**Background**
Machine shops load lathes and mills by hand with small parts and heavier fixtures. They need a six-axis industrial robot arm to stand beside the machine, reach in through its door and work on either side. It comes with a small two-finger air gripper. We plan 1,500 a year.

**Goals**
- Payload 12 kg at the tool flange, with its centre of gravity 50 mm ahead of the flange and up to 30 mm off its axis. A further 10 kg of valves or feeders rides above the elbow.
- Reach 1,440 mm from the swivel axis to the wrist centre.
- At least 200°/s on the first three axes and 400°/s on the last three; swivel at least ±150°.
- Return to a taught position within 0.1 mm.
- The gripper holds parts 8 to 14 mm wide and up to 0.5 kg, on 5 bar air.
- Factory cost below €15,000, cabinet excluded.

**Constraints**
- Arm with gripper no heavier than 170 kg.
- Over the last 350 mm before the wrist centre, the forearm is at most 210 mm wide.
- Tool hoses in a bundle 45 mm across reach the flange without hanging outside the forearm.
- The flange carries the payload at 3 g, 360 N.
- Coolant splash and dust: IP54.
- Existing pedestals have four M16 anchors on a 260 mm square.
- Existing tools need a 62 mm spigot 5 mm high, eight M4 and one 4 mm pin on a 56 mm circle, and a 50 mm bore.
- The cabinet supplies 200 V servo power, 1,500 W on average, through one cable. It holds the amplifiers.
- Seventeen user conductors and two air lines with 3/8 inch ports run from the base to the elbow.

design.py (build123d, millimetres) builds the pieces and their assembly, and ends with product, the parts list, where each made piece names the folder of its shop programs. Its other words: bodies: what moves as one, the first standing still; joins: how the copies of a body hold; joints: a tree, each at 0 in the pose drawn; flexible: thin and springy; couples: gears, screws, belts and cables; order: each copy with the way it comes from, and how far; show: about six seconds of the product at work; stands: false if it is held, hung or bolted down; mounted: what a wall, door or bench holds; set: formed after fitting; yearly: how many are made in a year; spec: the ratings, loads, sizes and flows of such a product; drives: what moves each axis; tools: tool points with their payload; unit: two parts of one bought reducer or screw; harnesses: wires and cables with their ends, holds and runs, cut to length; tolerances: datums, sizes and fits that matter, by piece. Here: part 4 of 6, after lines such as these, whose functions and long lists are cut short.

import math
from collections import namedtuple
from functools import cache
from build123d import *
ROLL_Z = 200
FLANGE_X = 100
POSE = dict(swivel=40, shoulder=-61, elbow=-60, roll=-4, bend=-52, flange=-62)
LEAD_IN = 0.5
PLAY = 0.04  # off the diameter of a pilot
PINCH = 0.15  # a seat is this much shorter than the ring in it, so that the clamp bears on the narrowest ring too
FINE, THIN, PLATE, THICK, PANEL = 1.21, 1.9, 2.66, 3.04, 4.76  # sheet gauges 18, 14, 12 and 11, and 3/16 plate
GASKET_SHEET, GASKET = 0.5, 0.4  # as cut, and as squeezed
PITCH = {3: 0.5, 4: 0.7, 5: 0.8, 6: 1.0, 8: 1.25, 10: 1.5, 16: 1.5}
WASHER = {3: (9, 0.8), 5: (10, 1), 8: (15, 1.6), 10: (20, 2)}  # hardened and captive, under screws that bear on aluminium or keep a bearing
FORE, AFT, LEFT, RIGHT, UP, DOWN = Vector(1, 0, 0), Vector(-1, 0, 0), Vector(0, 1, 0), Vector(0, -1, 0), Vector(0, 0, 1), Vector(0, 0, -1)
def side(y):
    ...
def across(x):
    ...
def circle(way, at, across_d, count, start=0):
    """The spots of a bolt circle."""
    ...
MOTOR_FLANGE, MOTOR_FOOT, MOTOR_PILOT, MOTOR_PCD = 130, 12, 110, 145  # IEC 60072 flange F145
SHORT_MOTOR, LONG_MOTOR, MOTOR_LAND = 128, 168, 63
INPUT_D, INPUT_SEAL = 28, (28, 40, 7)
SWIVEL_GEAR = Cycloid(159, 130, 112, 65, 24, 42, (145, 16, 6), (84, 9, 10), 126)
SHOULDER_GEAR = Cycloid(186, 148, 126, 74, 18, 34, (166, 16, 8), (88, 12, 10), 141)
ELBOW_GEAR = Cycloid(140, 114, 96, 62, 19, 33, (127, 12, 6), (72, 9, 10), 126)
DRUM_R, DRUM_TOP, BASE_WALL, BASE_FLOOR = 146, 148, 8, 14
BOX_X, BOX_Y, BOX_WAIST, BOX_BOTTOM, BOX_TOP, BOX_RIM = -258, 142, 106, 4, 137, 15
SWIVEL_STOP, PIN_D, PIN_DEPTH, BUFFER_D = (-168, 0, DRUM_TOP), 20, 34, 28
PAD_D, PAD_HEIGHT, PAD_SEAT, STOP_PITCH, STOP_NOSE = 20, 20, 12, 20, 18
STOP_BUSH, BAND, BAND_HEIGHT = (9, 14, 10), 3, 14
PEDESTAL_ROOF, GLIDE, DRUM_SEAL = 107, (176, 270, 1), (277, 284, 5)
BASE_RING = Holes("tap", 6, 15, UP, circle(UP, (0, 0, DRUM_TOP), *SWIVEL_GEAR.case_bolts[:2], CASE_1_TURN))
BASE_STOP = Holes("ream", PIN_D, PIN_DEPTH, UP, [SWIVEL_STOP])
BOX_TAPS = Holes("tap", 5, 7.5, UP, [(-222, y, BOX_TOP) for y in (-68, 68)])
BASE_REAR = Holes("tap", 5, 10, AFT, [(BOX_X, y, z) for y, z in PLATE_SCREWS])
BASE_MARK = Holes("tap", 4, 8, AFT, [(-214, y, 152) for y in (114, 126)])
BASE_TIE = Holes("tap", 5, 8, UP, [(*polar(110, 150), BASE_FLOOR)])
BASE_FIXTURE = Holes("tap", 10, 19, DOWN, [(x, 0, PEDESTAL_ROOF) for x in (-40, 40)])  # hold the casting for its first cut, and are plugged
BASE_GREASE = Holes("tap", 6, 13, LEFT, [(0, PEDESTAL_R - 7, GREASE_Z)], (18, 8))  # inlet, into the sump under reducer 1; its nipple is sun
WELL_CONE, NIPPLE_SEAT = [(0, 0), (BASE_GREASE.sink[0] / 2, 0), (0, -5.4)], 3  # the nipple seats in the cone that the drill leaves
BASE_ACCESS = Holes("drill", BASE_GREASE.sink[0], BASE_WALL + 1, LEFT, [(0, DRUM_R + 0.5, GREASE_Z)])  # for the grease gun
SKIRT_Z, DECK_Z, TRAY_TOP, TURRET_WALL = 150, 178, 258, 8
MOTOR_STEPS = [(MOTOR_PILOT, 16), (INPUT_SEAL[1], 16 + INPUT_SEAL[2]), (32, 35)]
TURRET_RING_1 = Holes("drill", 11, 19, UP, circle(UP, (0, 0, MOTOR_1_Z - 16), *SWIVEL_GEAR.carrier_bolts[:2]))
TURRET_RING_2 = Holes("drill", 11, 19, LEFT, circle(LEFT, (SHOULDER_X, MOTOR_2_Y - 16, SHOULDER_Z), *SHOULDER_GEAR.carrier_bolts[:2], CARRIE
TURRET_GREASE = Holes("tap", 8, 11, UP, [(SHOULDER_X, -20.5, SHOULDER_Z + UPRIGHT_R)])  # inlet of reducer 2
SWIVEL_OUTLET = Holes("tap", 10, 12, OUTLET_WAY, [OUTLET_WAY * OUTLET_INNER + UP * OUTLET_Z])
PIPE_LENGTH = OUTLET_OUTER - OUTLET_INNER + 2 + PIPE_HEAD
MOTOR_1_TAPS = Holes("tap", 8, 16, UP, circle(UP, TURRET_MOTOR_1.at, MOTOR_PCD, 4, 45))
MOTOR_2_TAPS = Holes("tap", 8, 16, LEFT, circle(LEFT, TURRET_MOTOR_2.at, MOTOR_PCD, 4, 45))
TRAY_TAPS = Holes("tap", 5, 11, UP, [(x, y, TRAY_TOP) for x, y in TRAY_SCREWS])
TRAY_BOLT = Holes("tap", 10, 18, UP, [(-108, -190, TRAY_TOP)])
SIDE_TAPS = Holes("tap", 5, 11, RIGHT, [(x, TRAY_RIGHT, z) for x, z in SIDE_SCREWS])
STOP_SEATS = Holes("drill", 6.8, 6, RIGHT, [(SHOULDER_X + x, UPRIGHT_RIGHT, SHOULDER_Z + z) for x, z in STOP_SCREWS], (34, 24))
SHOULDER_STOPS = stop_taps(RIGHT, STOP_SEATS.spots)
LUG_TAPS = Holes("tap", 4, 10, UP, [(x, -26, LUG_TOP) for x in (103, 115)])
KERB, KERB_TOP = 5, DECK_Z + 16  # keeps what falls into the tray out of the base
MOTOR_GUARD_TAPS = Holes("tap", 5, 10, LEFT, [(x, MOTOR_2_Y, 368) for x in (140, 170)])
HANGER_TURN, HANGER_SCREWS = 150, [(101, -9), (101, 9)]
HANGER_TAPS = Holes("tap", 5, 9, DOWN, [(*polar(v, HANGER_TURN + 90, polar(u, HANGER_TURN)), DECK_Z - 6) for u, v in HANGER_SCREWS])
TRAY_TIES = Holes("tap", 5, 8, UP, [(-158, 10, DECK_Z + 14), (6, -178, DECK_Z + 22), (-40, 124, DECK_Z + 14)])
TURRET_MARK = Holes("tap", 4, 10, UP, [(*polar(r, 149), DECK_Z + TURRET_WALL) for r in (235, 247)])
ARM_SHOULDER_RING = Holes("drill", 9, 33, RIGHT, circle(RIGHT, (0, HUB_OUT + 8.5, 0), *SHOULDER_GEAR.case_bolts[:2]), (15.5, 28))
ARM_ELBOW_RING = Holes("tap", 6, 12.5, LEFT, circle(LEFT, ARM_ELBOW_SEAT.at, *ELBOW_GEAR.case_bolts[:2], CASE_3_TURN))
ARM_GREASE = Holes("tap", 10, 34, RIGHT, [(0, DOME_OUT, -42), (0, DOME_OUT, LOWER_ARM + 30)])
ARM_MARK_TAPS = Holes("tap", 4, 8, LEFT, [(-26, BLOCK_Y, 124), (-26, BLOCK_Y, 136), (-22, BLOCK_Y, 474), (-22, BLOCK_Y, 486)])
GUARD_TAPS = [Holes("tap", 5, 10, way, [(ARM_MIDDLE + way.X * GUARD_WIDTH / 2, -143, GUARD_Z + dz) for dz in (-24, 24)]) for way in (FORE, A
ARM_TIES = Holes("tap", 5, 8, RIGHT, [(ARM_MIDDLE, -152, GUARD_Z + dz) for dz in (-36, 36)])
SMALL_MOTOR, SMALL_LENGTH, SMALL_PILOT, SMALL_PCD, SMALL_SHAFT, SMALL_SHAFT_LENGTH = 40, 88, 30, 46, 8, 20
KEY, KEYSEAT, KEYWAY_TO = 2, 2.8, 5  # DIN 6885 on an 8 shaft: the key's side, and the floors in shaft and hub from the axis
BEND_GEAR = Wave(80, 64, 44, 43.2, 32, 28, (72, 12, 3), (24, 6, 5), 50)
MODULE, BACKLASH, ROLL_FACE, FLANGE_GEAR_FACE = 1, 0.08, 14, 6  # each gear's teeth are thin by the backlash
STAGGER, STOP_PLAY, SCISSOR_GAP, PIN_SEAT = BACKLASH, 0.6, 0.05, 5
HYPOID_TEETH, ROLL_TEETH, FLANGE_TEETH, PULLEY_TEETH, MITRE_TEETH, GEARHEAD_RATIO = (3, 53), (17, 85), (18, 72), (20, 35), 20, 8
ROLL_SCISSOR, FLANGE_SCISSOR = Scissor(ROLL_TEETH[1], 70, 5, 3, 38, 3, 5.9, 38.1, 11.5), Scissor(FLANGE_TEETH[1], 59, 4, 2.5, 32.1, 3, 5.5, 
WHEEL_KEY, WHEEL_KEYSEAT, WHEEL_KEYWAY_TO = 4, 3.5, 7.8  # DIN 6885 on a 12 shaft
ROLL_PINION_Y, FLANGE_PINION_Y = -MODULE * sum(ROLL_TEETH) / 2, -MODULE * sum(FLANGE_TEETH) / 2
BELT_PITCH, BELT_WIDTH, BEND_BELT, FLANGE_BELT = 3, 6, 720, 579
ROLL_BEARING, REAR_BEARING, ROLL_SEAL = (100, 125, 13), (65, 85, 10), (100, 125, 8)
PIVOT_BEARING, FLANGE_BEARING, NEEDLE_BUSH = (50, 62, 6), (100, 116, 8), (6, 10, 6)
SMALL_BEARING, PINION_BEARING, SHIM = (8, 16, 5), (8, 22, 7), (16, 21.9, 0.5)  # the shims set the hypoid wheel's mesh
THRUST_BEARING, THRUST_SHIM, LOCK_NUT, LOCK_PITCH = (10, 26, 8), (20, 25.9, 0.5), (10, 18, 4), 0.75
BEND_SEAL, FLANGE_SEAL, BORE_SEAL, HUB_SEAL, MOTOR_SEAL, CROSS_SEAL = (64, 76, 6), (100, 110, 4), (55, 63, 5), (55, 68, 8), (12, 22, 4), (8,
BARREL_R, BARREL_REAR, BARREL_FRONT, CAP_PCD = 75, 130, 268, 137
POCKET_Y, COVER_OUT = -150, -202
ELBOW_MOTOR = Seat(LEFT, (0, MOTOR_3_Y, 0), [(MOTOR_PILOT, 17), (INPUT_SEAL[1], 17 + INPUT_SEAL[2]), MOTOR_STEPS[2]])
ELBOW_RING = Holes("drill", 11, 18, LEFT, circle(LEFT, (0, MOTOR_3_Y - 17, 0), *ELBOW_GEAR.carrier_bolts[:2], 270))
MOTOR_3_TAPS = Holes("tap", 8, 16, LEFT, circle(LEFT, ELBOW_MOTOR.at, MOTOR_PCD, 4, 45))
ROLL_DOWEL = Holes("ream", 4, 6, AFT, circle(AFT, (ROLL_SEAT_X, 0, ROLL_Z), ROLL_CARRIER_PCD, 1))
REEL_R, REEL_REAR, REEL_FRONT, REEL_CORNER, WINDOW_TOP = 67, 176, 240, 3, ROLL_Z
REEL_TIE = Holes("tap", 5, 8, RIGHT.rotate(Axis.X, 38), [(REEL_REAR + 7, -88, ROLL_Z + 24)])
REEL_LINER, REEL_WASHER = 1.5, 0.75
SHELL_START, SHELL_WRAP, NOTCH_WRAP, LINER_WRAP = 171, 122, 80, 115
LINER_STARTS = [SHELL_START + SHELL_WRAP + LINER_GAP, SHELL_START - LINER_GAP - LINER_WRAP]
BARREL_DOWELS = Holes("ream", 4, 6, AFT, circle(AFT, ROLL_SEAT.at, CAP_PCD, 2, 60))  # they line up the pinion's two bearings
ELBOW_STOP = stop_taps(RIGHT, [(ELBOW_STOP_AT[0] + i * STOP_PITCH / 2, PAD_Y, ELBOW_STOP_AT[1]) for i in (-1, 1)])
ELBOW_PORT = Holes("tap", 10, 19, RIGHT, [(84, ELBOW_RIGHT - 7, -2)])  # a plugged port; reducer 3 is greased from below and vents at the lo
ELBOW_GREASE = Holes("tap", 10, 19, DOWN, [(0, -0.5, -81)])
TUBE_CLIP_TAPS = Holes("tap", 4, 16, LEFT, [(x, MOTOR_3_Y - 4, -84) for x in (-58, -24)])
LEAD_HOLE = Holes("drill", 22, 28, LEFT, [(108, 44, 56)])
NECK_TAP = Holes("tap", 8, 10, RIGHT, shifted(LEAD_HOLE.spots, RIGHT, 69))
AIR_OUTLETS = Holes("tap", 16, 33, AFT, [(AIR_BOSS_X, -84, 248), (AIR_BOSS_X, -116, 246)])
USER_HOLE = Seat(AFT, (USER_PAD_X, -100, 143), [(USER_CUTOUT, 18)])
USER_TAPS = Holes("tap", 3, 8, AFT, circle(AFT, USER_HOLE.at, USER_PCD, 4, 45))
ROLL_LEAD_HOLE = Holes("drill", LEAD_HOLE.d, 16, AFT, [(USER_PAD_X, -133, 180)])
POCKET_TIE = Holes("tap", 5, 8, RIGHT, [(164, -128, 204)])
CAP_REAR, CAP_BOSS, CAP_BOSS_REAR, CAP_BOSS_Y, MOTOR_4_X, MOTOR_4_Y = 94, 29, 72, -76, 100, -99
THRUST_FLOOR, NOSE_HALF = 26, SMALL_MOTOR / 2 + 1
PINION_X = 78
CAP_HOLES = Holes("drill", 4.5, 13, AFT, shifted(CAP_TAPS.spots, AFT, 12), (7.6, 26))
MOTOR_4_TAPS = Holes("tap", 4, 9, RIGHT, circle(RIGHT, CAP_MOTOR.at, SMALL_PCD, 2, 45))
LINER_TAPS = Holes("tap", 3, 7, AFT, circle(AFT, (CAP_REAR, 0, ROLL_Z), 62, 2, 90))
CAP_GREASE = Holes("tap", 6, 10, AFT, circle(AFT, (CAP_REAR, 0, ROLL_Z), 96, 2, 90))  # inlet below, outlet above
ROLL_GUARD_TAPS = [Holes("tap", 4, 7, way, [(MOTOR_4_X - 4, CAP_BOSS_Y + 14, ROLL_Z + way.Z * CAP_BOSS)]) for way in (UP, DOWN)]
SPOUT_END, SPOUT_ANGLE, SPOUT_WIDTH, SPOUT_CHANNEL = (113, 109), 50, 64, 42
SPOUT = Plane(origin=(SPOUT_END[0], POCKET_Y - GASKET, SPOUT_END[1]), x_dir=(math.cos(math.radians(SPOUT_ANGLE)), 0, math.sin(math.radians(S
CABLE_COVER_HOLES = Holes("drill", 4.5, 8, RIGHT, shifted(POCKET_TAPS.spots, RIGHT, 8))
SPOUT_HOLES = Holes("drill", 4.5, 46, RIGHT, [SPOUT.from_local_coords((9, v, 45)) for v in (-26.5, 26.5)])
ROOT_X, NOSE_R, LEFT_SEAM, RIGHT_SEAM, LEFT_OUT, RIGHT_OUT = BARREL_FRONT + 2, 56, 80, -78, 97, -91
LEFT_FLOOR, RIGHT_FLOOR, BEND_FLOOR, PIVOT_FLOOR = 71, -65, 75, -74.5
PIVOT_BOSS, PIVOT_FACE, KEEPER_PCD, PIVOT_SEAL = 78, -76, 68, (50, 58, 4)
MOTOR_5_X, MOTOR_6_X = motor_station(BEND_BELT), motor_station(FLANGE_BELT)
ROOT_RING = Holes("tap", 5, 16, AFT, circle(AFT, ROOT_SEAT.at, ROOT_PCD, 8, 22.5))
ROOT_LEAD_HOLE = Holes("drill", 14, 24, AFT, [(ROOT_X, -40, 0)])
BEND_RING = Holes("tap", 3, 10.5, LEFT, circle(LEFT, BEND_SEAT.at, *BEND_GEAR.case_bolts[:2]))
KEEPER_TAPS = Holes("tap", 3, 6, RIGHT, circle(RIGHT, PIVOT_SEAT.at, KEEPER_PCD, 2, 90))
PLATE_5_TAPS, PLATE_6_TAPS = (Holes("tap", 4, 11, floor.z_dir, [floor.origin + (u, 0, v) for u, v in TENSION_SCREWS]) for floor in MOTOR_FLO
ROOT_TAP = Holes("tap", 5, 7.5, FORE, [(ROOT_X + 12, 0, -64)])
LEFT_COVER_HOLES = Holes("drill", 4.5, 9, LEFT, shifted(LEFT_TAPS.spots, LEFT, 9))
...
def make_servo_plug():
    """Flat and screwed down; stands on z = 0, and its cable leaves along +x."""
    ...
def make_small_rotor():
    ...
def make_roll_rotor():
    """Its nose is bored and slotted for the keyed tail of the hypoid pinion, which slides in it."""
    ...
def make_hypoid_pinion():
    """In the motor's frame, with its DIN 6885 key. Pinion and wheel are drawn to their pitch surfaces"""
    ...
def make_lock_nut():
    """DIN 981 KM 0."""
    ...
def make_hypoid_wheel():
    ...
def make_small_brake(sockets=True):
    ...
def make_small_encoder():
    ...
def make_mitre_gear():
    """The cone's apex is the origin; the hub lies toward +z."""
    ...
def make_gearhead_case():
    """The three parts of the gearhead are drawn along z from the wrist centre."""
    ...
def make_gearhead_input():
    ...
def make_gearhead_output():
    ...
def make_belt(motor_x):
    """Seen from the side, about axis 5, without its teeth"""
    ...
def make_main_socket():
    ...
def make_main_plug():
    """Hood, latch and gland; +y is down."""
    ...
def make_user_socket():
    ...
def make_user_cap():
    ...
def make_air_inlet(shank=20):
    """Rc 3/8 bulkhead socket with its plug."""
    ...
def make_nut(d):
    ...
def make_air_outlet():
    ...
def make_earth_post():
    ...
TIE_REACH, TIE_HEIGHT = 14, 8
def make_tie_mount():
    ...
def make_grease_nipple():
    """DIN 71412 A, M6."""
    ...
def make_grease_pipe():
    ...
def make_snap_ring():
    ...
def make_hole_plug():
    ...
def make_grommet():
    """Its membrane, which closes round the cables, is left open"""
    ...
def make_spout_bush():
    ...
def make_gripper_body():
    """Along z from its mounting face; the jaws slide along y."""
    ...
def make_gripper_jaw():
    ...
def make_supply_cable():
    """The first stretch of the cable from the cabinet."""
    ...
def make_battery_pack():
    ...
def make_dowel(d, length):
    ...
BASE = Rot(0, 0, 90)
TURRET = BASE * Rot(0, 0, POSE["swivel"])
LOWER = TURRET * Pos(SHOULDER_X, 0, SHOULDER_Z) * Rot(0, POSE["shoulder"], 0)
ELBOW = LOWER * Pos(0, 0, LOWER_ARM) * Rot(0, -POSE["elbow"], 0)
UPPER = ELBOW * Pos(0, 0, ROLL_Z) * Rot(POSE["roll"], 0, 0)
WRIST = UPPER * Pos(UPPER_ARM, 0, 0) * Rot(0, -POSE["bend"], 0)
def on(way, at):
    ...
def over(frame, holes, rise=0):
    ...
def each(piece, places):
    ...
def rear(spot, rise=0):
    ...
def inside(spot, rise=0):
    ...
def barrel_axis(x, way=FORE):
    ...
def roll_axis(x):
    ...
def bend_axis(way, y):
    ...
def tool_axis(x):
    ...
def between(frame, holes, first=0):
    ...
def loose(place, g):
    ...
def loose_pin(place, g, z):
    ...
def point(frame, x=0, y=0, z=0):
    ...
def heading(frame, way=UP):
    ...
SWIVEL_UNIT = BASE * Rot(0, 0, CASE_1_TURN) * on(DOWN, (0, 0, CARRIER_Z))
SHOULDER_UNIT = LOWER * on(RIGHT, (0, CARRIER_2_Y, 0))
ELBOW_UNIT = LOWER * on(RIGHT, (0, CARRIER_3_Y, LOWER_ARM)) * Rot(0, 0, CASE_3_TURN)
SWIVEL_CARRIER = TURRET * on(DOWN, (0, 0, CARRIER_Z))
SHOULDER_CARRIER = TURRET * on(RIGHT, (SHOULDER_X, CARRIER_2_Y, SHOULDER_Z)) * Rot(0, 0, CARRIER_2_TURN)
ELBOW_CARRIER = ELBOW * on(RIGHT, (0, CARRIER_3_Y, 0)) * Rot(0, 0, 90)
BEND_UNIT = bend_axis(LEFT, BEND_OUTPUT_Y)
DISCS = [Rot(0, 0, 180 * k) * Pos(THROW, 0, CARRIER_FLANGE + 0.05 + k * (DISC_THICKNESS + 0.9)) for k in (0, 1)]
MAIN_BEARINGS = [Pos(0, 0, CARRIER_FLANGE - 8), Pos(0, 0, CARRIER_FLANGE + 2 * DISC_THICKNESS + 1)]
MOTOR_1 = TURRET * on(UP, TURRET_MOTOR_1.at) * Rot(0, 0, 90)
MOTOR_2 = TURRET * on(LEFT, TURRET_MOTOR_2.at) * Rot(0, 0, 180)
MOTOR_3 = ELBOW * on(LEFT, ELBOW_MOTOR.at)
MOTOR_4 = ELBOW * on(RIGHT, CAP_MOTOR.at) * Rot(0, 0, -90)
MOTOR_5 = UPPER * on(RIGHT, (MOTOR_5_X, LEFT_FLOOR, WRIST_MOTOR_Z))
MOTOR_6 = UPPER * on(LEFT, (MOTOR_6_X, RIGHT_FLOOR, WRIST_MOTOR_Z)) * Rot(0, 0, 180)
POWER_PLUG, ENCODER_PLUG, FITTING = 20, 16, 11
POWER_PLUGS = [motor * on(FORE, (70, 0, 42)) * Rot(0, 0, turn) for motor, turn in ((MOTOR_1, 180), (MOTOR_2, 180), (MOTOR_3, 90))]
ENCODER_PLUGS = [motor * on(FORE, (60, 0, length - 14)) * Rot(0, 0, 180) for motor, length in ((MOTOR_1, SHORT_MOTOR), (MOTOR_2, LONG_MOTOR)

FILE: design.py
ROLL_PLUGS = [MOTOR_4 * on(FORE, (SOCKET_FACE, -4, z)) for z in (26, 42)]
PLATE_5, PLATE_6 = (motor * Pos(0, 0, -THICK) for motor in (MOTOR_5, MOTOR_6))
PULLEY_5, PULLEY_6 = (motor * on(DOWN, (0, 0, -PULLEY_RISE)) for motor in (MOTOR_5, MOTOR_6))
DRIVEN_5, DRIVEN_6 = bend_axis(LEFT, LEFT_FLOOR + DRIVEN_RISE), WRIST * on(RIGHT, (0, RIGHT_FLOOR - DRIVEN_RISE, 0))
PULLEY_FLANGE, DRIVEN_FLANGE = (Pos(0, 0, pulley.outer[-3][1]) for pulley in (MOTOR_PULLEY, DRIVEN_PULLEY))
PINION = ELBOW * on(FORE, (PINION_X, ROLL_PINION_Y, ROLL_Z)) * Rot(0, 0, (stagger(ROLL_SCISSOR) - POSE["roll"]) * ROLL_TEETH[1] / ROLL_TEETH[0])

THRUST_BEARINGS = [MOTOR_4 * Pos(0, 0, THRUST_Z + k * THRUST_BEARING[2]) for k in (0, 1)]
LOOSE_4, LOOSE_6 = loose(roll_axis(ROLL_WHEEL_X), ROLL_SCISSOR), loose(tool_axis(WRIST_GEAR_X + FLANGE_GEAR_FACE), FLANGE_SCISSOR)
PIVOT, GEARHEAD = WRIST * on(RIGHT, (0, TRUNNION_Y, 0)), WRIST * on(FORE, (0, FLANGE_PINION_Y, 0))
GEARHEAD_OUT = GEARHEAD * Rot(0, 0, (180 / FLANGE_TEETH[1] + stagger(FLANGE_SCISSOR) - POSE["flange"]) * FLANGE_TEETH[1] / FLANGE_TEETH[0])
KEY_TOP, CROSS = KEYSEAT + KEY, WRIST * on(RIGHT, (0, CROSS_SHAFT_Y, 0))
MITRES = [WRIST * on(RIGHT, (0, FLANGE_PINION_Y, 0)), GEARHEAD * Rot(0, 0, 180 / MITRE_TEETH)]
SMALL_BEARINGS = [PIVOT * Pos(0, 0, z) for _, z in TRUNNION.inner[0:3:2]]
PINION_BEARINGS = [PINION, PINION * Pos(0, 0, ROLL_CARRIER_X - PINION_X)]
STOPS = [between(TURRET, STOP_SEATS), between(TURRET, STOP_SEATS, 2), between(ELBOW, ELBOW_STOP) * Pos(0, 0, STOP_BUSH[2] / 2)]
BAND_RISE, STOP_SCREW_RISE = Pos(0, 0, PAD_HEIGHT - BAND_HEIGHT), PAD_SEAT + STOP_BUSH[2] / 2
BATTERY = inside(BATTERY_AT, BATTERY_RISE - SUB_RISE)
SQUEEZED = Pos(0, 0, (GASKET - GASKET_SHEET) / 2)
GRIPPER = tool_axis(GRIPPER_X)
JAWS = [GRIPPER, GRIPPER * Rot(0, 0, 180)]
FITTINGS = [GRIPPER * on(LEFT, (x, GRIPPER_BODY[1] / 2, z)) * Rot(0, 0, 90) for x, z in ((6, 12), (-6, 22))]
MARKS = [between(BASE, BASE_MARK), between(TURRET, TURRET_MARK), between(TURRET, LUG_TAPS), between(LOWER, ARM_MARK_TAPS), between(LOWER, ARM_MARK_TAPS, 2)]
HANGER_PLACE = TURRET * Rot(0, 0, HANGER_TURN) * on(DOWN, (0, 0, DECK_Z - 6))
TUBE_HANGERS = [place * Rot(0, 0, 90) for place in over(ELBOW, TUBE_CLIP_TAPS)]
CLIP_PLACE = over(ELBOW, LINER_TAPS, 3)[0] * Rot(0, 0, -90)
REEL = barrel_axis(REEL_REAR + REEL_CORNER)
TIES = [over(BASE, BASE_TIE, GLIDE[2])[0] * Rot(0, 0, 45), rear(PORT, SUB_RISE + PORT_THICKNESS) * Pos(0, -10, 0) * Rot(0, 0, 90),
        *(place * Rot(0, 0, turn) for place, turn in zip(over(TURRET, TRAY_TIES), (85, 0, 0))),
        *(place * Rot(0, 0, turn) for place, turn in zip(over(LOWER, ARM_TIES), (90, -90))), over(ELBOW, POCKET_TIE)[0] * Rot(0, 0, SPOUT_ANGLE),
        over(ELBOW, REEL_TIE)[0] * Rot(0, 0, -90)]

if __name__ == "__main__":
    brake, encoder, mitre_gear, tie_mount = make_motor_brake(), make_motor_encoder(), make_mitre_gear(), make_tie_mount()
    assembly = Compound(children=[
        BASE * make_base(),  # Base-1
        over(BASE, BASE_STOP, -PIN_DEPTH)[0] * make_stop_pin(),  # Stop pin-1
        over(BASE, BASE_STOP)[0] * make_bush(PIN_D - 0.5, BUFFER_D, PAD_HEIGHT),  # Stop pad-1
        BASE * Pos(0, 0, BASE_FLOOR) * make_glide_ring(),  # Glide ring-1
        BASE * Pos(0, 0, DRUM_TOP - DRUM_SEAL[2]) * make_drum_seal(),  # Drum seal-1
        *each(make_screw(5, 6), over(BASE, BOX_TAPS)),  # Blanking screw
        *each(make_set_screw(10, 10), over(BASE, BASE_FIXTURE)),  # Grease plug
        over(BASE, BASE_GREASE, -NIPPLE_SEAT)[0] * make_grease_nipple(),  # Grease nipple-1
        over(BASE, BASE_ACCESS)[0] * make_hole_plug(),  # Hole plug-1
        *each(tie_mount, TIES[:2]),  # Tie mount
        *each(make_screw(5, 10), [place * Pos(0, 0, 3) for place in TIES[:2]]),  # Tie screw
        MARKS[0] * make_zero_mark(),  # Zero mark-1
        *each(make_screw(4, 8), over(BASE, BASE_MARK, ZERO_MARK.thickness)),  # Mark screw
        BASE * across(BOX_X - GASKET).location * SQUEEZED * make_plate_gasket(),  # Plate gasket-1
        BASE * make_connector_plate(),  # Connector plate-1
        *each(make_screw(5, 12), over(BASE, BASE_REAR, GASKET + PANEL)),  # Plate screw
        BASE * across(PLATE_X - GASKET).location * SQUEEZED * make_hatch_gasket(),  # Hatch gasket-1
        BASE * make_sub_plate(),  # Sub-plate-1
        *each(make_screw(4, 8), [rear(spot, SUB_RISE) for spot in SUB_SCREWS]),  # Sub-plate screw
        rear(PORT, SUB_RISE) * Rot(0, 0, 180) * make_port_cover(),  # Port cover-1
        *each(make_screw(4, 8), [rear(spot, SUB_RISE + PORT_SEAT) for spot in PORT_SCREWS]),  # Port screw
        rear(MAIN_SOCKET) * make_main_socket(),  # Main socket-1
        rear(MAIN_SOCKET) * make_main_plug(),  # Main plug-1
        rear(MAIN_SOCKET) * Rot(0, 0, -28) * make_supply_cable(),  # Supply cable-1
        *each(make_screw(4, 8), [rear(spot, 4) for spot in MAIN_SCREWS]),  # Socket screw
        rear(USER_SOCKET) * make_user_socket(),  # User socket-1
        rear(USER_SOCKET) * make_user_cap(),  # User cap-1
        *each(make_screw(3, 8), [rear(spot, 3) for spot in USER_SCREWS]),  # User screw
        *each(make_air_inlet(), [rear(AIR_A), rear(AIR_B, SUB_RISE)]),  # Air inlet
        *each(make_nut(16), [rear(AIR_A, -PANEL - 6), rear(AIR_B, GASKET - 6)]),  # Air nut
        rear(EARTH) * make_earth_post(),  # Earth post-1
        inside(EARTH, PANEL + LUG) * make_nut(6),  # Earth nut-1
        *each(make_bush(3, 4.2, BOARD_RISE), [inside(spot) for spot in STANDOFFS]),  # Standoff
        inside(BOARD_AT, BOARD_RISE) * make_encoder_board(),  # Encoder board-1
        *each(make_screw(3, 8), [inside(spot, BOARD_RISE + 1.6) for spot in STANDOFFS]),  # Board screw
        *each(make_bush(3, 4.2, BATTERY_RISE), [inside(spot, -SUB_RISE) for spot in BATTERY_STANDOFFS]),  # Battery standoff
        BATTERY * make_battery_pack(),  # Battery pack-1
        *each(make_screw(3, 8), [BATTERY * Pos(u, 0, 1.6) for u in BATTERY_SCREWS]),  # Board screw
        SWIVEL_UNIT * make_cycloid_case(SWIVEL_GEAR),  # Swivel reducer case-1
        *each(make_cycloid_disc(SWIVEL_GEAR), [SWIVEL_CARRIER * place for place in DISCS]),  # Swivel reducer disc
        *each(make_main_bearing(SWIVEL_GEAR), [SWIVEL_UNIT * place for place in MAIN_BEARINGS]),  # Swivel main bearing
        SWIVEL_CARRIER * make_cycloid_carrier(SWIVEL_GEAR),  # Swivel reducer carrier-1
        SWIVEL_CARRIER * make_cycloid_planets(SWIVEL_GEAR),  # Swivel reducer planets-1
        SWIVEL_UNIT * Pos(0, 0, SWIVEL_GEAR.rim_to + 5) * make_o_ring(SWIVEL_GEAR.body - 3.5, CORD),  # Swivel O-ring-1
        SWIVEL_CARRIER * Pos(0, 0, 0.8) * make_o_ring(CARRIER_RING, CORD),  # Carrier O-ring-1
        TURRET * make_turret(),  # Turret-1
        *each(make_screw(6, 30), over(BASE, BASE_RING, SWIVEL_GEAR.rim_to - SWIVEL_GEAR.rim_from)),  # Swivel case screw
        *each(make_washer_screw(10, 30), over(TURRET, TURRET_RING_1)),  # Carrier screw
        *each(make_washer_screw(10, 30), over(TURRET, TURRET_RING_2)),  # Carrier screw
        over(TURRET, TURRET_GREASE)[0] * make_set_screw(8, 8),  # Small plug-1
        over(TURRET, SWIVEL_OUTLET)[0] * make_grease_pipe(),  # Grease pipe-1
        *each(make_set_screw(10, 10), over(TURRET, SWIVEL_OUTLET, PIPE_LENGTH)),  # Grease plug
        MOTOR_1 * Pos(0, 0, -MOTOR_STEPS[1][1]) * make_lip_seal(*INPUT_SEAL),  # Swivel input seal-1
        MOTOR_1 * make_motor_stator(SHORT_MOTOR),  # Swivel motor stator-1
        MOTOR_1 * make_motor_rotor(SHORT_MOTOR),  # Swivel motor rotor-1
        MOTOR_1 * Pos(0, 0, SHORT_MOTOR - 66) * brake,  # Swivel motor brake-1
        MOTOR_1 * Pos(0, 0, SHORT_MOTOR - 38) * encoder,  # Swivel motor encoder-1
        POWER_PLUGS[0] * make_elbow_plug(POWER_PLUG),  # Swivel power plug-1
        ENCODER_PLUGS[0] * make_elbow_plug(ENCODER_PLUG),  # Swivel encoder plug-1
        MOTOR_1 * make_input_gear(SWIVEL_GEAR),  # Swivel input gear-1
        MOTOR_1 * on(DOWN, (0, 0, -gear_end(SWIVEL_GEAR))) * make_screw(5, 70),  # Input gear screw-1
        *each(make_screw(8, 25), over(TURRET, MOTOR_1_TAPS, MOTOR_FOOT)),  # Motor screw
        MOTOR_2 * Pos(0, 0, -MOTOR_STEPS[1][1]) * make_lip_seal(*INPUT_SEAL),  # Shoulder input seal-1
        MOTOR_2 * make_motor_stator(LONG_MOTOR),  # Shoulder motor stator-1
        MOTOR_2 * make_motor_rotor(LONG_MOTOR),  # Shoulder motor rotor-1
        MOTOR_2 * Pos(0, 0, LONG_MOTOR - 66) * brake,  # Shoulder motor brake-1
        MOTOR_2 * Pos(0, 0, LONG_MOTOR - 38) * encoder,  # Shoulder motor encoder-1
        POWER_PLUGS[1] * make_elbow_plug(POWER_PLUG),  # Shoulder power plug-1
        ENCODER_PLUGS[1] * make_elbow_plug(ENCODER_PLUG),  # Shoulder encoder plug-1
        MOTOR_2 * make_input_gear(SHOULDER_GEAR),  # Shoulder input gear-1
        MOTOR_2 * on(DOWN, (0, 0, -gear_end(SHOULDER_GEAR))) * make_screw(5, 80),  # Long gear screw-1
        *each(make_screw(8, 25), over(TURRET, MOTOR_2_TAPS, MOTOR_FOOT)),  # Motor screw
        HANGER_PLACE * make_harness_hanger(),  # Harness hanger-1
        TURRET * Pos(0, 0, KERB_TOP) * make_riser_seal(),  # Riser seal-1
        *each(make_screw(5, 10), over(TURRET, HANGER_TAPS, THICK)),  # Hanger screw
        *each(tie_mount, TIES[2:5]),  # Tie mount
        *each(make_screw(5, 10), [place * Pos(0, 0, 3) for place in TIES[2:5]]),  # Tie screw
        TURRET * make_tray_cover(),  # Tray cover-1
        *each(make_screw(5, 10), over(TURRET, TRAY_TAPS, PLATE)),  # Sheet screw
        *each(make_screw(5, 6), [TURRET * Pos(x, y, TRAY_TOP + PLATE) for x, y, _ in TRAY_COVER.taps]),  # Blanking screw
        *each(make_screw(10, 35), over(TURRET, TRAY_BOLT, 21)),  # Tray bolt
        over(TURRET, TRAY_BOLT, PLATE)[0] * make_nut(10),  # Tray nut-1
        TURRET * make_side_plate(),  # Side plate-1
        *each(make_screw(5, 10), over(TURRET, SIDE_TAPS, THIN)),  # Sheet screw
        TURRET * make_lead_guard(),  # Lead guard-1
        *each(make_screw(5, 10), over(TURRET, MOTOR_GUARD_TAPS, PLATE)),  # Sheet screw
        *each(make_bush(*STOP_BUSH), over(TURRET, SHOULDER_STOPS)),  # Stop bush
        STOPS[0] * make_stop_block(),  # Stop block-1
        STOPS[0] * BAND_RISE * make_stop_band(),  # Stop band-1
        STOPS[1] * make_rear_stop(),  # Rear stop-1
        STOPS[1] * BAND_RISE * make_rear_band(),  # Rear band-1
        *each(make_screw(8, 30), over(TURRET, SHOULDER_STOPS, STOP_SCREW_RISE)),  # Stop screw
        *each(make_zero_mark(), MARKS[1:3]),  # Zero mark
        *each(make_screw(4, 8), over(TURRET, TURRET_MARK, ZERO_MARK.thickness) + over(TURRET, LUG_TAPS, ZERO_MARK.thickness)),  # Mark screw
        LOWER * make_lower_arm(),  # Lower arm-1
        SHOULDER_UNIT * make_cycloid_case(SHOULDER_GEAR, tapped=True),  # Shoulder reducer case-1
        *each(make_cycloid_disc(SHOULDER_GEAR), [SHOULDER_CARRIER * place for place in DISCS]),  # Shoulder reducer disc
        *each(make_main_bearing(SHOULDER_GEAR), [SHOULDER_UNIT * place for place in MAIN_BEARINGS]),  # Shoulder main bearing
        SHOULDER_CARRIER * make_cycloid_carrier(SHOULDER_GEAR),  # Shoulder reducer carrier-1
        SHOULDER_CARRIER * make_cycloid_planets(SHOULDER_GEAR),  # Shoulder reducer planets-1
        SHOULDER_UNIT * Pos(0, 0, SHOULDER_GEAR.rim_to + 5) * make_o_ring(SHOULDER_GEAR.body - 3.5, CORD),  # Shoulder O-ring-1
        SHOULDER_CARRIER * Pos(0, 0, 0.8) * make_o_ring(CARRIER_RING, CORD),  # Carrier O-ring-2
        *each(make_washer_screw(8, 45), over(LOWER, ARM_SHOULDER_RING)),  # Shoulder screw
        *each(make_set_screw(10, 10), over(LOWER, ARM_GREASE)),  # Grease plug
        *each(tie_mount, TIES[5:7]),  # Tie mount
        *each(make_screw(5, 10), [place * Pos(0, 0, 3) for place in TIES[5:7]]),  # Tie screw
        LOWER * make_harness_guard(),  # Harness guard-1
        *each(make_screw(5, 10), over(LOWER, GUARD_TAPS[0], THIN)),  # Sheet screw
        *each(make_screw(5, 10), over(LOWER, GUARD_TAPS[1], THIN)),  # Sheet screw
        *each(make_zero_mark(), MARKS[3:]),  # Zero mark
        *each(make_screw(4, 8), over(LOWER, ARM_MARK_TAPS, ZERO_MARK.thickness)),  # Mark screw
        ELBOW * make_elbow_housing(),  # Elbow housing-1
        ELBOW_UNIT * make_cycloid_case(ELBOW_GEAR),  # Elbow reducer case-1
        *each(make_cycloid_disc(ELBOW_GEAR), [ELBOW_CARRIER * place for place in DISCS]),  # Elbow reducer disc
        *each(make_main_bearing(ELBOW_GEAR), [ELBOW_UNIT * place for place in MAIN_BEARINGS]),  # Elbow main bearing
        ELBOW_CARRIER * make_cycloid_carrier(ELBOW_GEAR),  # Elbow reducer carrier-1
        ELBOW_CARRIER * make_cycloid_planets(ELBOW_GEAR),  # Elbow reducer planets-1
        ELBOW_UNIT * Pos(0, 0, ELBOW_GEAR.rim_to + 5) * make_o_ring(ELBOW_GEAR.body - 3.5, CORD),  # Elbow O-ring-1
        ELBOW_CARRIER * Pos(0, 0, 0.8) * make_o_ring(CARRIER_RING, CORD),  # Carrier O-ring-3
        *each(make_screw(6, 25), over(LOWER, ARM_ELBOW_RING, ELBOW_GEAR.rim_to - ELBOW_GEAR.rim_from)),  # Elbow case screw
        *each(make_washer_screw(10, 30), over(ELBOW, ELBOW_RING)),  # Elbow screw
        MOTOR_3 * Pos(0, 0, -ELBOW_MOTOR.steps[1][1]) * make_lip_seal(*INPUT_SEAL),  # Elbow input seal-1
        MOTOR_3 * make_motor_stator(SHORT_MOTOR),  # Elbow motor stator-1
        MOTOR_3 * make_motor_rotor(SHORT_MOTOR),  # Elbow motor rotor-1
        MOTOR_3 * Pos(0, 0, SHORT_MOTOR - 66) * brake,  # Elbow motor brake-1
        MOTOR_3 * Pos(0, 0, SHORT_MOTOR - 38) * encoder,  # Elbow motor encoder-1
        POWER_PLUGS[2] * make_elbow_plug(POWER_PLUG),  # Elbow power plug-1
        ENCODER_PLUGS[2] * make_elbow_plug(ENCODER_PLUG),  # Elbow encoder plug-1
        MOTOR_3 * make_input_gear(ELBOW_GEAR),  # Elbow input gear-1
        MOTOR_3 * on(DOWN, (0, 0, -gear_end(ELBOW_GEAR))) * make_screw(5, 70),  # Input gear screw-2
        *each(make_screw(8, 25), over(ELBOW, MOTOR_3_TAPS, MOTOR_FOOT)),  # Motor screw
        *each(make_bush(*STOP_BUSH), over(ELBOW, ELBOW_STOP)),  # Stop bush
        STOPS[2] * make_stop_block(),  # Stop block-2
        STOPS[2] * BAND_RISE * make_stop_band(),  # Stop band-2
        *each(make_screw(8, 30), over(ELBOW, ELBOW_STOP, STOP_SCREW_RISE)),  # Stop screw
        over(ELBOW, NECK_TAP)[0] * make_set_screw(8, 8),  # Small plug-2
        *each(make_screw(10, 12), over(ELBOW, ELBOW_GREASE) + over(ELBOW, ELBOW_PORT)),  # Elbow plug
        *each(tie_mount, TIES[7:]),  # Tie mount
        *each(make_screw(5, 10), [place * Pos(0, 0, 3) for place in TIES[7:]]),  # Tie screw
        roll_axis(ROLL_COLLAR_X - SPOOL_LENGTH) * make_spool(),  # Spool-1
        *each(make_screw(3, 25), over(roll_axis(ROLL_SHAFT_X), ROLL_SHAFT_CUTS[3])),  # Spool screw
        REEL * Rot(0, 0, SHELL_START) * make_reel_shell(),  # Reel shell-1
        *each(make_reel_liner(), [REEL * Rot(0, 0, start) for start in LINER_STARTS]),  # Reel liner
        barrel_axis(REEL_REAR) * make_reel_washer(),  # Reel washer-1
        barrel_axis(REEL_FRONT - REEL_WASHER) * make_reel_ring(),  # Reel ring-1
        *each(make_grommet(), over(ELBOW, LEAD_HOLE) + over(ELBOW, ROLL_LEAD_HOLE)),  # Grommet
        *each(make_tube_hanger(), TUBE_HANGERS),  # Tube hanger
        *each(make_screw(4, 8), over(ELBOW, TUBE_CLIP_TAPS, THIN)),  # Mark screw
        *each(make_air_outlet(), over(ELBOW, AIR_OUTLETS)),  # Air outlet
        ELBOW * on(AFT, USER_HOLE.at) * make_user_socket(),  # User socket-2
        ELBOW * on(AFT, USER_HOLE.at) * make_user_cap(),  # User cap-2
        *each(make_screw(3, 8), over(ELBOW, USER_TAPS, 3)),  # User screw
        ELBOW * side(POCKET_Y).location * SQUEEZED * make_pocket_gasket(),  # Pocket gasket-1
        ELBOW * make_cable_cover(),  # Cable cover-1
        *each(make_screw(4, 16), over(ELBOW, CABLE_COVER_HOLES)),  # Cover screw
        ELBOW * SPOUT.location * make_spout_bush(),  # Spout bush-1
        ELBOW * make_spout_bar(),  # Spout bar-1
        *each(make_screw(4, 50), over(ELBOW, SPOUT_HOLES)),  # Spout screw
        *each(make_dowel(4, 12), over(ELBOW, BARREL_DOWELS, -6)),  # Cap dowel
        ELBOW * make_gear_cap(),  # Gear cap-1
        *each(make_screw(4, 20), over(ELBOW, CAP_HOLES)),  # Cap screw
        *each(make_set_screw(6, 6), over(ELBOW, CAP_GREASE)),  # Gear plug
        barrel_axis(CAP_REAR - 3) * make_bore_liner(),  # Bore liner-1
        CLIP_PLACE * make_bore_clip(),  # Bore clip-1
        *each(make_screw(3, 8), [CLIP_PLACE * Pos(0, 0, FINE), over(ELBOW, LINER_TAPS, 3)[1]]),  # Liner screw
        MOTOR_4 * make_small_stator(sealed=True),  # Roll motor stator-1
        MOTOR_4 * make_roll_rotor(),  # Roll motor rotor-1
        MOTOR_4 * make_small_brake(sockets=False),  # Roll motor brake-1

        MOTOR_4 * make_small_encoder(),  # Roll motor encoder-1
        MOTOR_4 * Pos(0, 0, -2.5) * make_lip_seal(*MOTOR_SEAL),  # Roll motor seal-1
        ROLL_PLUGS[0] * make_servo_plug(),  # Roll power plug-1
        ROLL_PLUGS[1] * make_elbow_plug(FITTING),  # Roll motor plug-1
        *each(make_screw(4, 12), over(ELBOW, MOTOR_4_TAPS, 5)),  # Roll motor screw
        ELBOW * make_roll_motor_guard(),  # Roll motor guard-1
        *each(make_screw(4, 8), over(ELBOW, ROLL_GUARD_TAPS[0], THIN)),  # Guard screw
        *each(make_screw(4, 8), over(ELBOW, ROLL_GUARD_TAPS[1], THIN)),  # Guard screw
        MOTOR_4 * make_hypoid_pinion(),  # Hypoid pinion-1
        *each(make_outer_ring(*THRUST_BEARING), THRUST_BEARINGS),  # Hypoid bearing outer
        *each(make_inner_ring(*THRUST_BEARING), THRUST_BEARINGS),  # Hypoid bearing inner
        MOTOR_4 * Pos(0, 0, THRUST_END) * make_lock_nut(),  # Lock nut-1
        MOTOR_4 * Pos(0, 0, THRUST_END + THRUST_SHIM[2]) * make_distance_ring(),  # Distance ring-1
        *each(make_bush(*THRUST_SHIM), [MOTOR_4 * Pos(0, 0, z) for z in (-THRUST_FLOOR, THRUST_END)]),  # Hypoid shim
        PINION * Pos(0, 0, HYPOID_X - PINION_X) * make_hypoid_wheel(),  # Hypoid wheel-1
        PINION * Pos(0, 0, WHEEL_KEY_AT) * make_key(WHEEL_KEY_LENGTH, WHEEL_KEY, WHEEL_KEYSEAT),  # Wheel key-1
        PINION * make_roll_pinion(),  # Roll pinion-1
        *each(make_outer_ring(*PINION_BEARING), PINION_BEARINGS),  # Pinion bearing outer
        *each(make_inner_ring(*PINION_BEARING), PINION_BEARINGS),  # Pinion bearing inner
        *each(make_bush(*SHIM), [place * Pos(0, 0, z) for place, z in zip(PINION_BEARINGS, (-SHIM[2], PINION_BEARING[2]))]),  # Pinion shim
        barrel_axis(ROLL_CARRIER_X) * make_roll_carrier(),  # Roll carrier-1
        over(ELBOW, ROLL_DOWEL, -6)[0] * make_dowel(4, 12),  # Cap dowel-3
        *each(make_screw(5, 30), over(barrel_axis(ROLL_CARRIER_X), CARRIER_HOLES)),  # Roll carrier screw
        barrel_axis(REAR_BEARING_X) * make_outer_ring(*REAR_BEARING),  # Rear bearing outer-1
        barrel_axis(REAR_BEARING_X) * make_inner_ring(*REAR_BEARING),  # Rear bearing inner-1
        barrel_axis(REAR_CLAMP_X) * make_rear_clamp(),  # Rear clamp-1
        *each(make_screw(3, 10), over(barrel_axis(ROLL_CARRIER_X), REAR_CLAMP_TAPS, PINCH + THICK)),  # Rear clamp screw
        roll_axis(ROLL_HUB_X) * make_roll_hub(),  # Roll hub-1
        over(roll_axis(ROLL_HUB_X), HUB_PIN, -PIN_SEAT)[0] * make_dowel(ROLL_SCISSOR.pin, 14),  # Hub pin-1
        roll_axis(ROLL_SPRING_X) * make_roll_spring(),  # Roll spring-1
        LOOSE_4 * make_roll_wheel(),  # Roll wheel-1
        loose_pin(LOOSE_4, ROLL_SCISSOR, -5.2) * make_dowel(ROLL_SCISSOR.pin, 10),  # Wheel pin-1
        roll_axis(SNAP_X + SCISSOR_GAP) * make_snap_ring(),  # Snap ring-1
        *each(make_screw(4, 30), over(roll_axis(ROLL_HUB_X), HUB_HOLES)),  # Hub screw
        roll_axis(ROLL_HUB_X) * make_lip_seal(*HUB_SEAL),  # Hub seal-1
        UPPER * make_upper_arm(),  # Upper arm-1
        *each(make_screw(5, 6), over(UPPER, ROOT_TAP)),  # Blanking screw
        roll_axis(ROLL_SHAFT_X) * make_roll_shaft(),  # Roll shaft-1
        *each(make_screw(5, 40), over(UPPER, ROOT_RING, ROOT_X - ROLL_COLLAR_X)),  # Roll screw
        roll_axis(LEAD_BUSH_X) * Pos(-LEAD_R, 0, 0) * make_bush(WRIST_BUNDLE, ROOT_LEAD_HOLE.d + 0.2, 14),  # Lead bush-1
        roll_axis(ROLL_BEARING_X) * make_outer_ring(*ROLL_BEARING),  # Roll bearing outer-1
        roll_axis(ROLL_BEARING_X) * make_inner_ring(*ROLL_BEARING),  # Roll bearing inner-1
        roll_axis(BARREL_FRONT - ROLL_SEAL[2]) * make_lip_seal(*ROLL_SEAL),  # Roll seal-1
        MOTOR_5 * make_small_stator(),  # Bend motor stator-1
        MOTOR_5 * make_small_rotor(),  # Bend motor rotor-1
        MOTOR_5 * make_small_brake(),  # Bend motor brake-1
        MOTOR_5 * make_small_encoder(),  # Bend motor encoder-1
        PLATE_5 * make_motor_plate(),  # Motor plate-1
        *each(make_screw(4, 8), [MOTOR_5 * on(DOWN, spot) for spot in circle(UP, (0, 0, -THICK), SMALL_PCD, 2, 135)]),  # Wrist motor screw
        *each(make_screw(4, 12), over(UPPER, PLATE_5_TAPS, THICK)),  # Tension screw
        PULLEY_5 * make_motor_pulley(),  # Motor pulley-1
        PULLEY_5 * PULLEY_FLANGE * make_motor_pulley_flange(),  # Motor pulley flange-1
        PULLEY_5 * on(FORE, (KEY_TOP + 6, 0, MOTOR_PULLEY_TAP.spots[0][2])) * make_set_screw(3, 6),  # Pulley set screw-1
        DRIVEN_5 * make_driven_pulley(),  # Driven pulley-1
        DRIVEN_5 * DRIVEN_FLANGE * make_driven_pulley_flange(),  # Driven pulley flange-1
        DRIVEN_5 * on(FORE, (KEY_TOP + 6, 0, DRIVEN_PULLEY_TAP.spots[0][2])) * make_set_screw(3, 6),  # Pulley set screw-2
        bend_axis(RIGHT, LEFT_FLOOR + BELT_RISE + BELT_WIDTH) * make_belt(MOTOR_5_X),  # Bend belt-1
        UPPER * side(LEFT_SEAM + GASKET).location * SQUEEZED * make_left_gasket(),  # Left gasket-1
        UPPER * make_left_cover(),  # Left cover-1
        over(UPPER, COVER_PORT)[0] * make_set_screw(6, 6),  # Cover plug-1
        MOTOR_6 * make_small_stator(),  # Flange motor stator-1
        MOTOR_6 * make_small_rotor(),  # Flange motor rotor-1
        MOTOR_6 * make_small_brake(),  # Flange motor brake-1
        MOTOR_6 * make_small_encoder(),  # Flange motor encoder-1
        PLATE_6 * make_motor_plate(),  # Motor plate-2
        *each(make_screw(4, 8), [MOTOR_6 * on(DOWN, spot) for spot in circle(UP, (0, 0, -THICK), SMALL_PCD, 2, 135)]),  # Wrist motor screw
        *each(make_screw(4, 12), over(UPPER, PLATE_6_TAPS, THICK)),  # Tension screw
        PULLEY_6 * make_motor_pulley(),  # Motor pulley-2
        PULLEY_6 * PULLEY_FLANGE * make_motor_pulley_flange(),  # Motor pulley flange-2
        PULLEY_6 * on(FORE, (KEY_TOP + 6, 0, MOTOR_PULLEY_TAP.spots[0][2])) * make_set_screw(3, 6),  # Pulley set screw-3
        DRIVEN_6 * make_driven_pulley(),  # Driven pulley-2
        DRIVEN_6 * DRIVEN_FLANGE * make_driven_pulley_flange(),  # Driven pulley flange-2
        DRIVEN_6 * on(FORE, (KEY_TOP + 6, 0, DRIVEN_PULLEY_TAP.spots[0][2])) * make_set_screw(3, 6),  # Pulley set screw-4
        bend_axis(RIGHT, RIGHT_FLOOR - BELT_RISE) * make_belt(MOTOR_6_X),  # Flange belt-1
        UPPER * side(RIGHT_SEAM).location * SQUEEZED * make_right_gasket(),  # Right gasket-1
        UPPER * make_right_cover(),  # Right cover-1
        *each(make_screw(4, 16), over(UPPER, LEFT_COVER_HOLES)),  # Cover screw
        *each(make_screw(4, 12), over(UPPER, RIGHT_COVER_HOLES)),  # Short cover screw
        WRIST * make_wrist_body(),  # Wrist body-1
        *each(make_screw(6, 8), over(WRIST, MITRE_GREASE[0]) + over(WRIST, RING_INLET)),  # Wrist plug
        *each(make_set_screw(6, 6), [WRIST * on(RIGHT, (0, OUTPUT_SCREW_Y, 0)), *over(WRIST, MITRE_GREASE[1]), *over(WRIST, RING_OUTLET)]),  # Gear plug
        WRIST * on(RIGHT, (0, BOX_INNER, 0)) * make_end_cap(TRUNNION_PILOT, 3),  # Inner end cap-1
        GEARHEAD * Pos(0, 0, BOX_REAR + 1.5) * make_end_cap(GEARHEAD_D, 5),  # Rear end cap-1
        BEND_UNIT * make_wave_spline(BEND_GEAR),  # Bend circular spline-1
        BEND_UNIT * make_bend_wave(),  # Bend wave generator-1
        WRIST * on(LEFT, (0, BEND_OUTPUT_Y, 0)) * make_wave_output(BEND_GEAR),  # Bend flexspline-1
        BEND_UNIT * Pos(BEND_VENT) * make_set_screw(4, 4),  # Bend vent plug-1
        *each(make_screw(3, 12), over(UPPER, BEND_RING, BEND_GEAR.length - BEND_GEAR.rim_from)),  # Bend case screw
        *each(make_washer_screw(5, 20), [WRIST * on(RIGHT, (x, OUTPUT_SCREW_Y, z)) for x, _, z in CHEEK_RING.spots]),  # Bend output screw
        bend_axis(LEFT, CHEEK_Y - BEND_SEAL[2]) * make_lip_seal(*BEND_SEAL),  # Bend seal-1
        PIVOT * make_trunnion(),  # Trunnion-1
        *each(make_screw(3, 12), over(PIVOT, TRUNNION_CUTS[0])),  # Trunnion screw
        bend_axis(RIGHT, PIVOT_FACE + PIVOT_BEARING[2] + LEAD_IN + PIVOT_SEAL[2]) * make_lip_seal(*PIVOT_SEAL),  # Pivot seal-1
        bend_axis(LEFT, PIVOT_FACE) * make_outer_ring(*PIVOT_BEARING),  # Pivot bearing outer-1
        bend_axis(LEFT, PIVOT_FACE) * make_inner_ring(*PIVOT_BEARING),  # Pivot bearing inner-1
        *each(make_washer_screw(3, 6), over(UPPER, KEEPER_TAPS)),  # Keeper screw
        CROSS * make_cross_shaft(),  # Cross shaft-1
        PIVOT * Pos(0, 0, TRUNNION.inner[1][1] + LEAD_IN) * make_lip_seal(*CROSS_SEAL),  # Cross seal-1
        *each(make_key(KEY_LENGTH), [CROSS * Pos(0, 0, z) for z in CROSS_KEYS]),  # Cross key
        *each(make_outer_ring(*SMALL_BEARING), SMALL_BEARINGS),  # Small bearing outer
        *each(make_inner_ring(*SMALL_BEARING), SMALL_BEARINGS),  # Small bearing inner
        *each(mitre_gear, MITRES),  # Mitre gear
        *each(make_set_screw(3, 3), [place * on(FORE, (KEY_TOP + 3, 0, 14)) for place in MITRES]),  # Mitre set screw
        GEARHEAD * make_gearhead_case(),  # Gearhead case-1
        MITRES[1] * make_gearhead_input(),  # Gearhead input-1
        GEARHEAD_OUT * make_gearhead_output(),  # Gearhead output-1
        *each(make_screw(3, 10), over(WRIST, GEARHEAD_HOLES)),  # Gearhead screw
        GEARHEAD_OUT * Pos(0, 0, WRIST_GEAR_X) * make_flange_pinion(),  # Flange pinion-1
        WRIST * make_pinion_bridge(),  # Pinion bridge-1
        GEARHEAD * Pos(0, 0, BRIDGE_X) * make_bush(NEEDLE_BUSH[0] + PLAY, *NEEDLE_BUSH[1:]),  # Needle bush-1
        *each(make_screw(4, 20), over(WRIST, BRIDGE_CUTS[1])),  # Bridge screw
        WRIST * on(AFT, (CHAMBER_X, 0, 0)) * make_lip_seal(*BORE_SEAL),  # Bore seal-1
        tool_axis(FLANGE_SEAL_X) * make_lip_seal(*FLANGE_SEAL),  # Flange seal-1
        WRIST * make_flange_retainer(),  # Flange retainer-1
        *each(make_screw(4, 16), over(WRIST, RETAINER_HOLES)),  # Retainer screw
        tool_axis(FLANGE_REAR) * make_tool_flange(),  # Tool flange-1
        tool_axis(FLANGE_BEARING_X) * make_outer_ring(*FLANGE_BEARING),  # Flange bearing outer-1
        tool_axis(FLANGE_BEARING_X) * make_inner_ring(*FLANGE_BEARING),  # Flange bearing inner-1
        tool_axis(FLANGE_BEARING_X - THICK) * make_bearing_clamp(),  # Bearing clamp-1
        *each(make_screw(3, 8), over(tool_axis(FLANGE_REAR), CLAMP_TAPS, PINCH + THICK)),  # Clamp screw
        over(tool_axis(FLANGE_REAR), COLLAR_PIN, -PIN_SEAT)[0] * make_dowel(FLANGE_SCISSOR.pin, 14),  # Collar pin-1
        tool_axis(WRIST_GEAR_END + SCISSOR_GAP) * make_flange_spring(),  # Flange spring-1
        LOOSE_6 * make_scissor_ring(),  # Scissor ring-1
        loose_pin(LOOSE_6, FLANGE_SCISSOR, 0.2) * make_dowel(FLANGE_SCISSOR.pin, 8),  # Ring pin-1
        tool_axis(WRIST_GEAR_X) * make_ring_gear(),  # Ring gear-1
        tool_axis(FLANGE_X - 6) * Pos(0, TOOL_PCD / 2, 0) * make_dowel(4, 10),  # Tool pin-1
        tool_axis(ADAPTER_X) * make_gripper_adapter(),  # Gripper adapter-1
        *each(make_screw(4, 12), over(tool_axis(FLANGE_REAR), TOOL_TAPS, 6)),  # Tool screw
        GRIPPER * make_gripper_body(),  # Gripper body-1
        *each(make_elbow_plug(FITTING), FITTINGS),  # Gripper fitting
        *each(make_screw(4, 12), [GRIPPER * on(DOWN, spot) for spot in circle(UP, (0, 0, -5), GRIPPER_BOLTS, 2, 90)]),  # Gripper screw
        JAWS[0] * make_gripper_jaw(),  # Gripper jaw-1
        JAWS[0] * make_finger(),  # Finger-1
        *each(make_screw(3, 12), over(JAWS[0], FINGER_HOLES)),  # Finger screw
        JAWS[1] * make_gripper_jaw(),  # Gripper jaw-2
        JAWS[1] * make_finger(),  # Finger-2
        *each(make_screw(3, 12), over(JAWS[1], FINGER_HOLES)),  # Finger screw
    ])

# ================================================================ bought units and finishes
BLUE, BLACK, ZINC = "#0b5cd0 paint", "black paint", "zinc steel"
YELLOW_ZINC = "brass"
ALLOY, BAR, STEEL, GEAR_STEEL = "aluminium A356", "aluminium 6061-T6", "steel DC01", "case-hardening steel 16MnCr5"  # the foundry treats the A356 links to T6
SERVO = "AC servo motor 200 V {} with 24 V holding brake and absolute encoder, axis {}"
# Motors 1 to 3 are wound for 0.53 Nm/A, so their back voltage at 5500 rpm is 176 V.
SWIVEL_SERVO, ELBOW_SERVO = (SERVO.format("450 W 2.9 Nm 5.5 A at 1500 rpm (8.9 peak, wound for 5500 rpm)", axis) for axis in (1, 3))
SHOULDER_SERVO = SERVO.format("850 W 5.4 Nm 10.2 A at 1500 rpm (14.2 peak, wound for 5500 rpm)", 2)
ROLL_SERVO, BEND_SERVO, FLANGE_SERVO = (SERVO.format("100 W 0.318 Nm (0.95 peak, 7000 rpm)", axis) for axis in (4, 5, 6))
SWIVEL_REDUCER, SHOULDER_REDUCER, ELBOW_REDUCER = (f"two-stage cycloidal reducer {g.rim} mm, {rated} Nm, ratio {g.ratio}, sealed, with main bearings and input gear"
                                                   for g, rated in ((SWIVEL_GEAR, 412), (SHOULDER_GEAR, 784), (ELBOW_GEAR, 343)))
ROLL_REDUCER = "hypoid reducer set {} : {}, wheel 40, hardened and lapped as a pair".format(*HYPOID_TEETH)
BEND_REDUCER = "strain wave reducer, size 17, ratio 50, with crossed roller bearing and sealed, keyed input shaft"
FLANGE_REDUCER = "low-backlash planetary gearbox 32 mm, ratio 8, 4.5 Nm (7 peak, 11 at an emergency stop), with keyed shafts"
HYPOID_BEARING = "angular contact ball bearing 7000 A, 10 x 26 x 8, matched for a back-to-back pair with light preload"
MAIN_CONNECTOR = "heavy-duty connector set, 60 poles: bulkhead housing, latched hood and cable"
USER_CONNECTOR = "round connector, shell 20, 17 poles, with cap"
AIR_GRIPPER = "parallel air gripper, 20 bore cylinder, 10 stroke, with elbow fittings"


def made(folder, material, finish):
    return {"folder": folder, "material": material, "finish": finish}


def unit(name, grams, finish="steel", **more):
    return {"bought": name, "grams": grams, "finish": finish, **more}


def screw(d, length, finish="blackened steel"):
    # Class 12.9 in reducers and stops. Screws and set screws of the drives go in with thread locker, which no join lists
    return {"bought": f"ISO4762 M{d}x{length}", "finish": finish}


def washer_screw(d, length, grams, finish="blackened steel"):
    return unit(f"socket screw M{d} x {length}, class 12.9, with captive hardened washer", grams, finish, threads=[thread(d, (0, 0, 0), (0, 0, WASHER[d][1] - length), True)])


def spring_pin(d, length):
    return unit(f"heavy-duty coiled spring pin ISO 8748 {d} x {length}", round(d * d * length / 200, 1))


def seal(bore, d, width):
    return unit(f"radial lip seal {bore} x {d} x {width}", round((d * d - bore * bore) * width / 900), "black rubber", material="rubber NBR")


def thread(d, start, end, male=False):
    return {"male": male, "d": d, "pitch": PITCH[d], "from": list(start), "to": list(end)}


def tapped(bolts, start, end, turn=0):
    return [thread(bolts[2], (s.X, s.Y, start), (s.X, s.Y, end)) for s in circle(UP, (0, 0, 0), *bolts[:2], turn)]


def copies(name, first, last):
    return [f"{name}-{k}" for k in range(first, last + 1)]


# ================================================================ wiring
# Rails, all from the cabinet through the main connector:
#   3 x 200 V from six amplifiers: 5.5, 10.2 and 5.5 A to motors 1 to 3, and 0.9 A to each of motors 4 to 6, with an earth core each
#   24 V from six brake outputs, 0.4 or 0.25 A, with the motor leads; the cabinet's stop circuit cuts amplifiers and brakes
#   5 V, 0.9 A, to the encoder board, which passes it on with each axis's serial pair and the battery's 3.6 V in six screened cables
#   FG is the drain wire of each screen; it is earthed through the board's plated holes and standoffs, and ends on the encoder's case
# The user's 17 cores (1 A) and two air lines run from the connector plate to the elbow housing.
# Motors 1 to 3, and the wrist beyond its plug pairs, have fine-stranded single wires, which bend far tighter than a jacketed cable; the air hoses, which ask for a radius of 40, set the swivel loop.
MOTOR_LEADS = [(1.0, 5.5, 0.4), (2.0, 10.2, 0.4), (1.0, 5.5, 0.4), (0.34, 0.9, 0.25), *[(0.25, 0.9, 0.25)] * 2]  # mm2, motor and brake amps
ENCODER_NETS = ["+5V", "GND", "BAT", "FG", "D{}+", "D{}-"]
TRUNK_NETS = ["+5V_IN", "GND", *(net.format(axis) for axis in range(1, 7) for net in ENCODER_NETS[4:]), "FG"]
COLOURS = "red black orange grey blue white brown yellow green violet pink".split()


def spot(frame, at, way, word="along"):
    return {"at": point(frame, *at), word: heading(frame, way)}


def end(copy, by, frame, at, way, **more):
    return {"on": copy, "by": by, **spot(frame, at, way, "out"), **more}


def tie(k, bundle):
    return {"tie": f"Tie mount-{k}", **spot(TIES[k - 1], (TIE_REACH, 0, TIE_HEIGHT + bundle / 2), FORE)}


def led(frame, *spots):
    return [point(frame, *s) for s in spots]


def motor_ends(axis, name):
    return {f"{kind} {axis}": end(f"{name} motor {part}-1", by, places[axis - 1], (d, 0, d / 2), FORE, drawn=f"{name} {kind} plug-1", fitted_in_place=True, keyed=f"label of axis {axis}")
            for kind, part, by, places, d in (("power", "stator", "M17", POWER_PLUGS, POWER_PLUG), ("encoder", "encoder", "M12 8", ENCODER_PLUGS, ENCODER_PLUG))}


def small_motor_ends(axis, name, frame, way):
    return {f"{kind} {axis}": end(f"{name} motor brake-1", by, frame, (SOCKET_FACE, y, z), FORE, row=heading(frame, way.cross(FORE)), exit=heading(frame, way), keyed=f"coded for axis {axis}")
            for kind, by, y, z in (("power", "Nano-Fit 2x3", -5, 54), ("encoder", "JST GH 6", 5, 63))}


def pins(first):
    return [str(first + k) for k in range(1, 7)]


def stretches(axis, kind, source, first):
    """The ends and pins of a cable in each harness; those of axes 5 and 6 part at a plug pair under the cable cover."""
    start, motor, pair = (source, pins(first)), (f"{kind} {axis}", pins(0)), (f"{kind} pair", pins(6 * (axis - 5)))
    return {"Main": (start, motor if axis < 5 else pair), "Wrist": (pair, motor)}


def pair_ends(other, way):
    return {f"{kind} pair": {"by": by, **spot(ELBOW, (214, y, 192), way, "out"), "row": heading(ELBOW, FORE), "mates": f"{other}.{kind} pair", "body": "elbow housing"}
            for kind, by, y in (("power", "Micro-Fit 2x6", -172), ("encoder", "DF11 2x6", -184))}


def motor_cable(axis, harness):
    size, amps, brake_amps = MOTOR_LEADS[axis - 1]
    (start, near), (finish, far) = stretches(axis, "power", "main", 6 * axis - 6)[harness]
    cores = [(f"U{axis}", "red", amps), (f"V{axis}", "white", amps), (f"W{axis}", "blue", amps), ("PE", "green-yellow", 0), (f"BRAKE{axis}+", "brown", brake_amps), (f"BRAKE{axis}-", "black", brake_amps)]
    return {"kind": f"6x{size} robot cable 600 V", "d": 4.6 if size > 0.25 else 4.2, "from": start, "to": finish, "cores": [[net, a, b, *rest] for (net, *rest), a, b in zip(cores, near, far)]}


def singles(cable, size, cores=slice(None)):
    """Those cores of a cable as fine-stranded single wires; a brake's are 0.5 mm2 at most."""
    return [[net, f"{cable['from']}.{near}", f"{cable['to']}.{far}", f"{min(size, 0.5) if 'BRAKE' in net else size} mm2 PTFE flex {colour}", amps] for net, near, far, colour, amps in cable["cores"][cores]]


def motor_wires(axis, harness):
    return singles(motor_cable(axis, harness), MOTOR_LEADS[axis - 1][0])


def encoder_cable(axis, harness):
    (start, near), (finish, far) = stretches(axis, "encoder", "arm encoders" if axis < 4 else "wrist encoders", 6 * ((axis - 1) % 3))[harness]
    return {"kind": "6x0.14 screened robot cable, twisted pairs", "d": 4, "from": start, "to": finish,
            "cores": [[net.format(axis), near[k], far[k], COLOURS[k], 0.15 if k < 2 else 0.01] for k, net in enumerate(ENCODER_NETS)]}


def data_pair(axis):
    """An encoder's serial pair in the wrist harness, with its screen's drain."""
    cable = encoder_cable(axis, "Wrist")
    return {**cable, "kind": "3x0.05 screened robot cable, PTFE, twisted pair and drain", "d": 1.7, "cores": cable["cores"][3:]}


def sleeved(*via):
    return {"via": list(via), "cover": "sleeve"}


SLEEVE_Y, LOOP_R = -175, 114
MAIN_HARNESS = {
    "name": "Main", "after": "@connector plate",
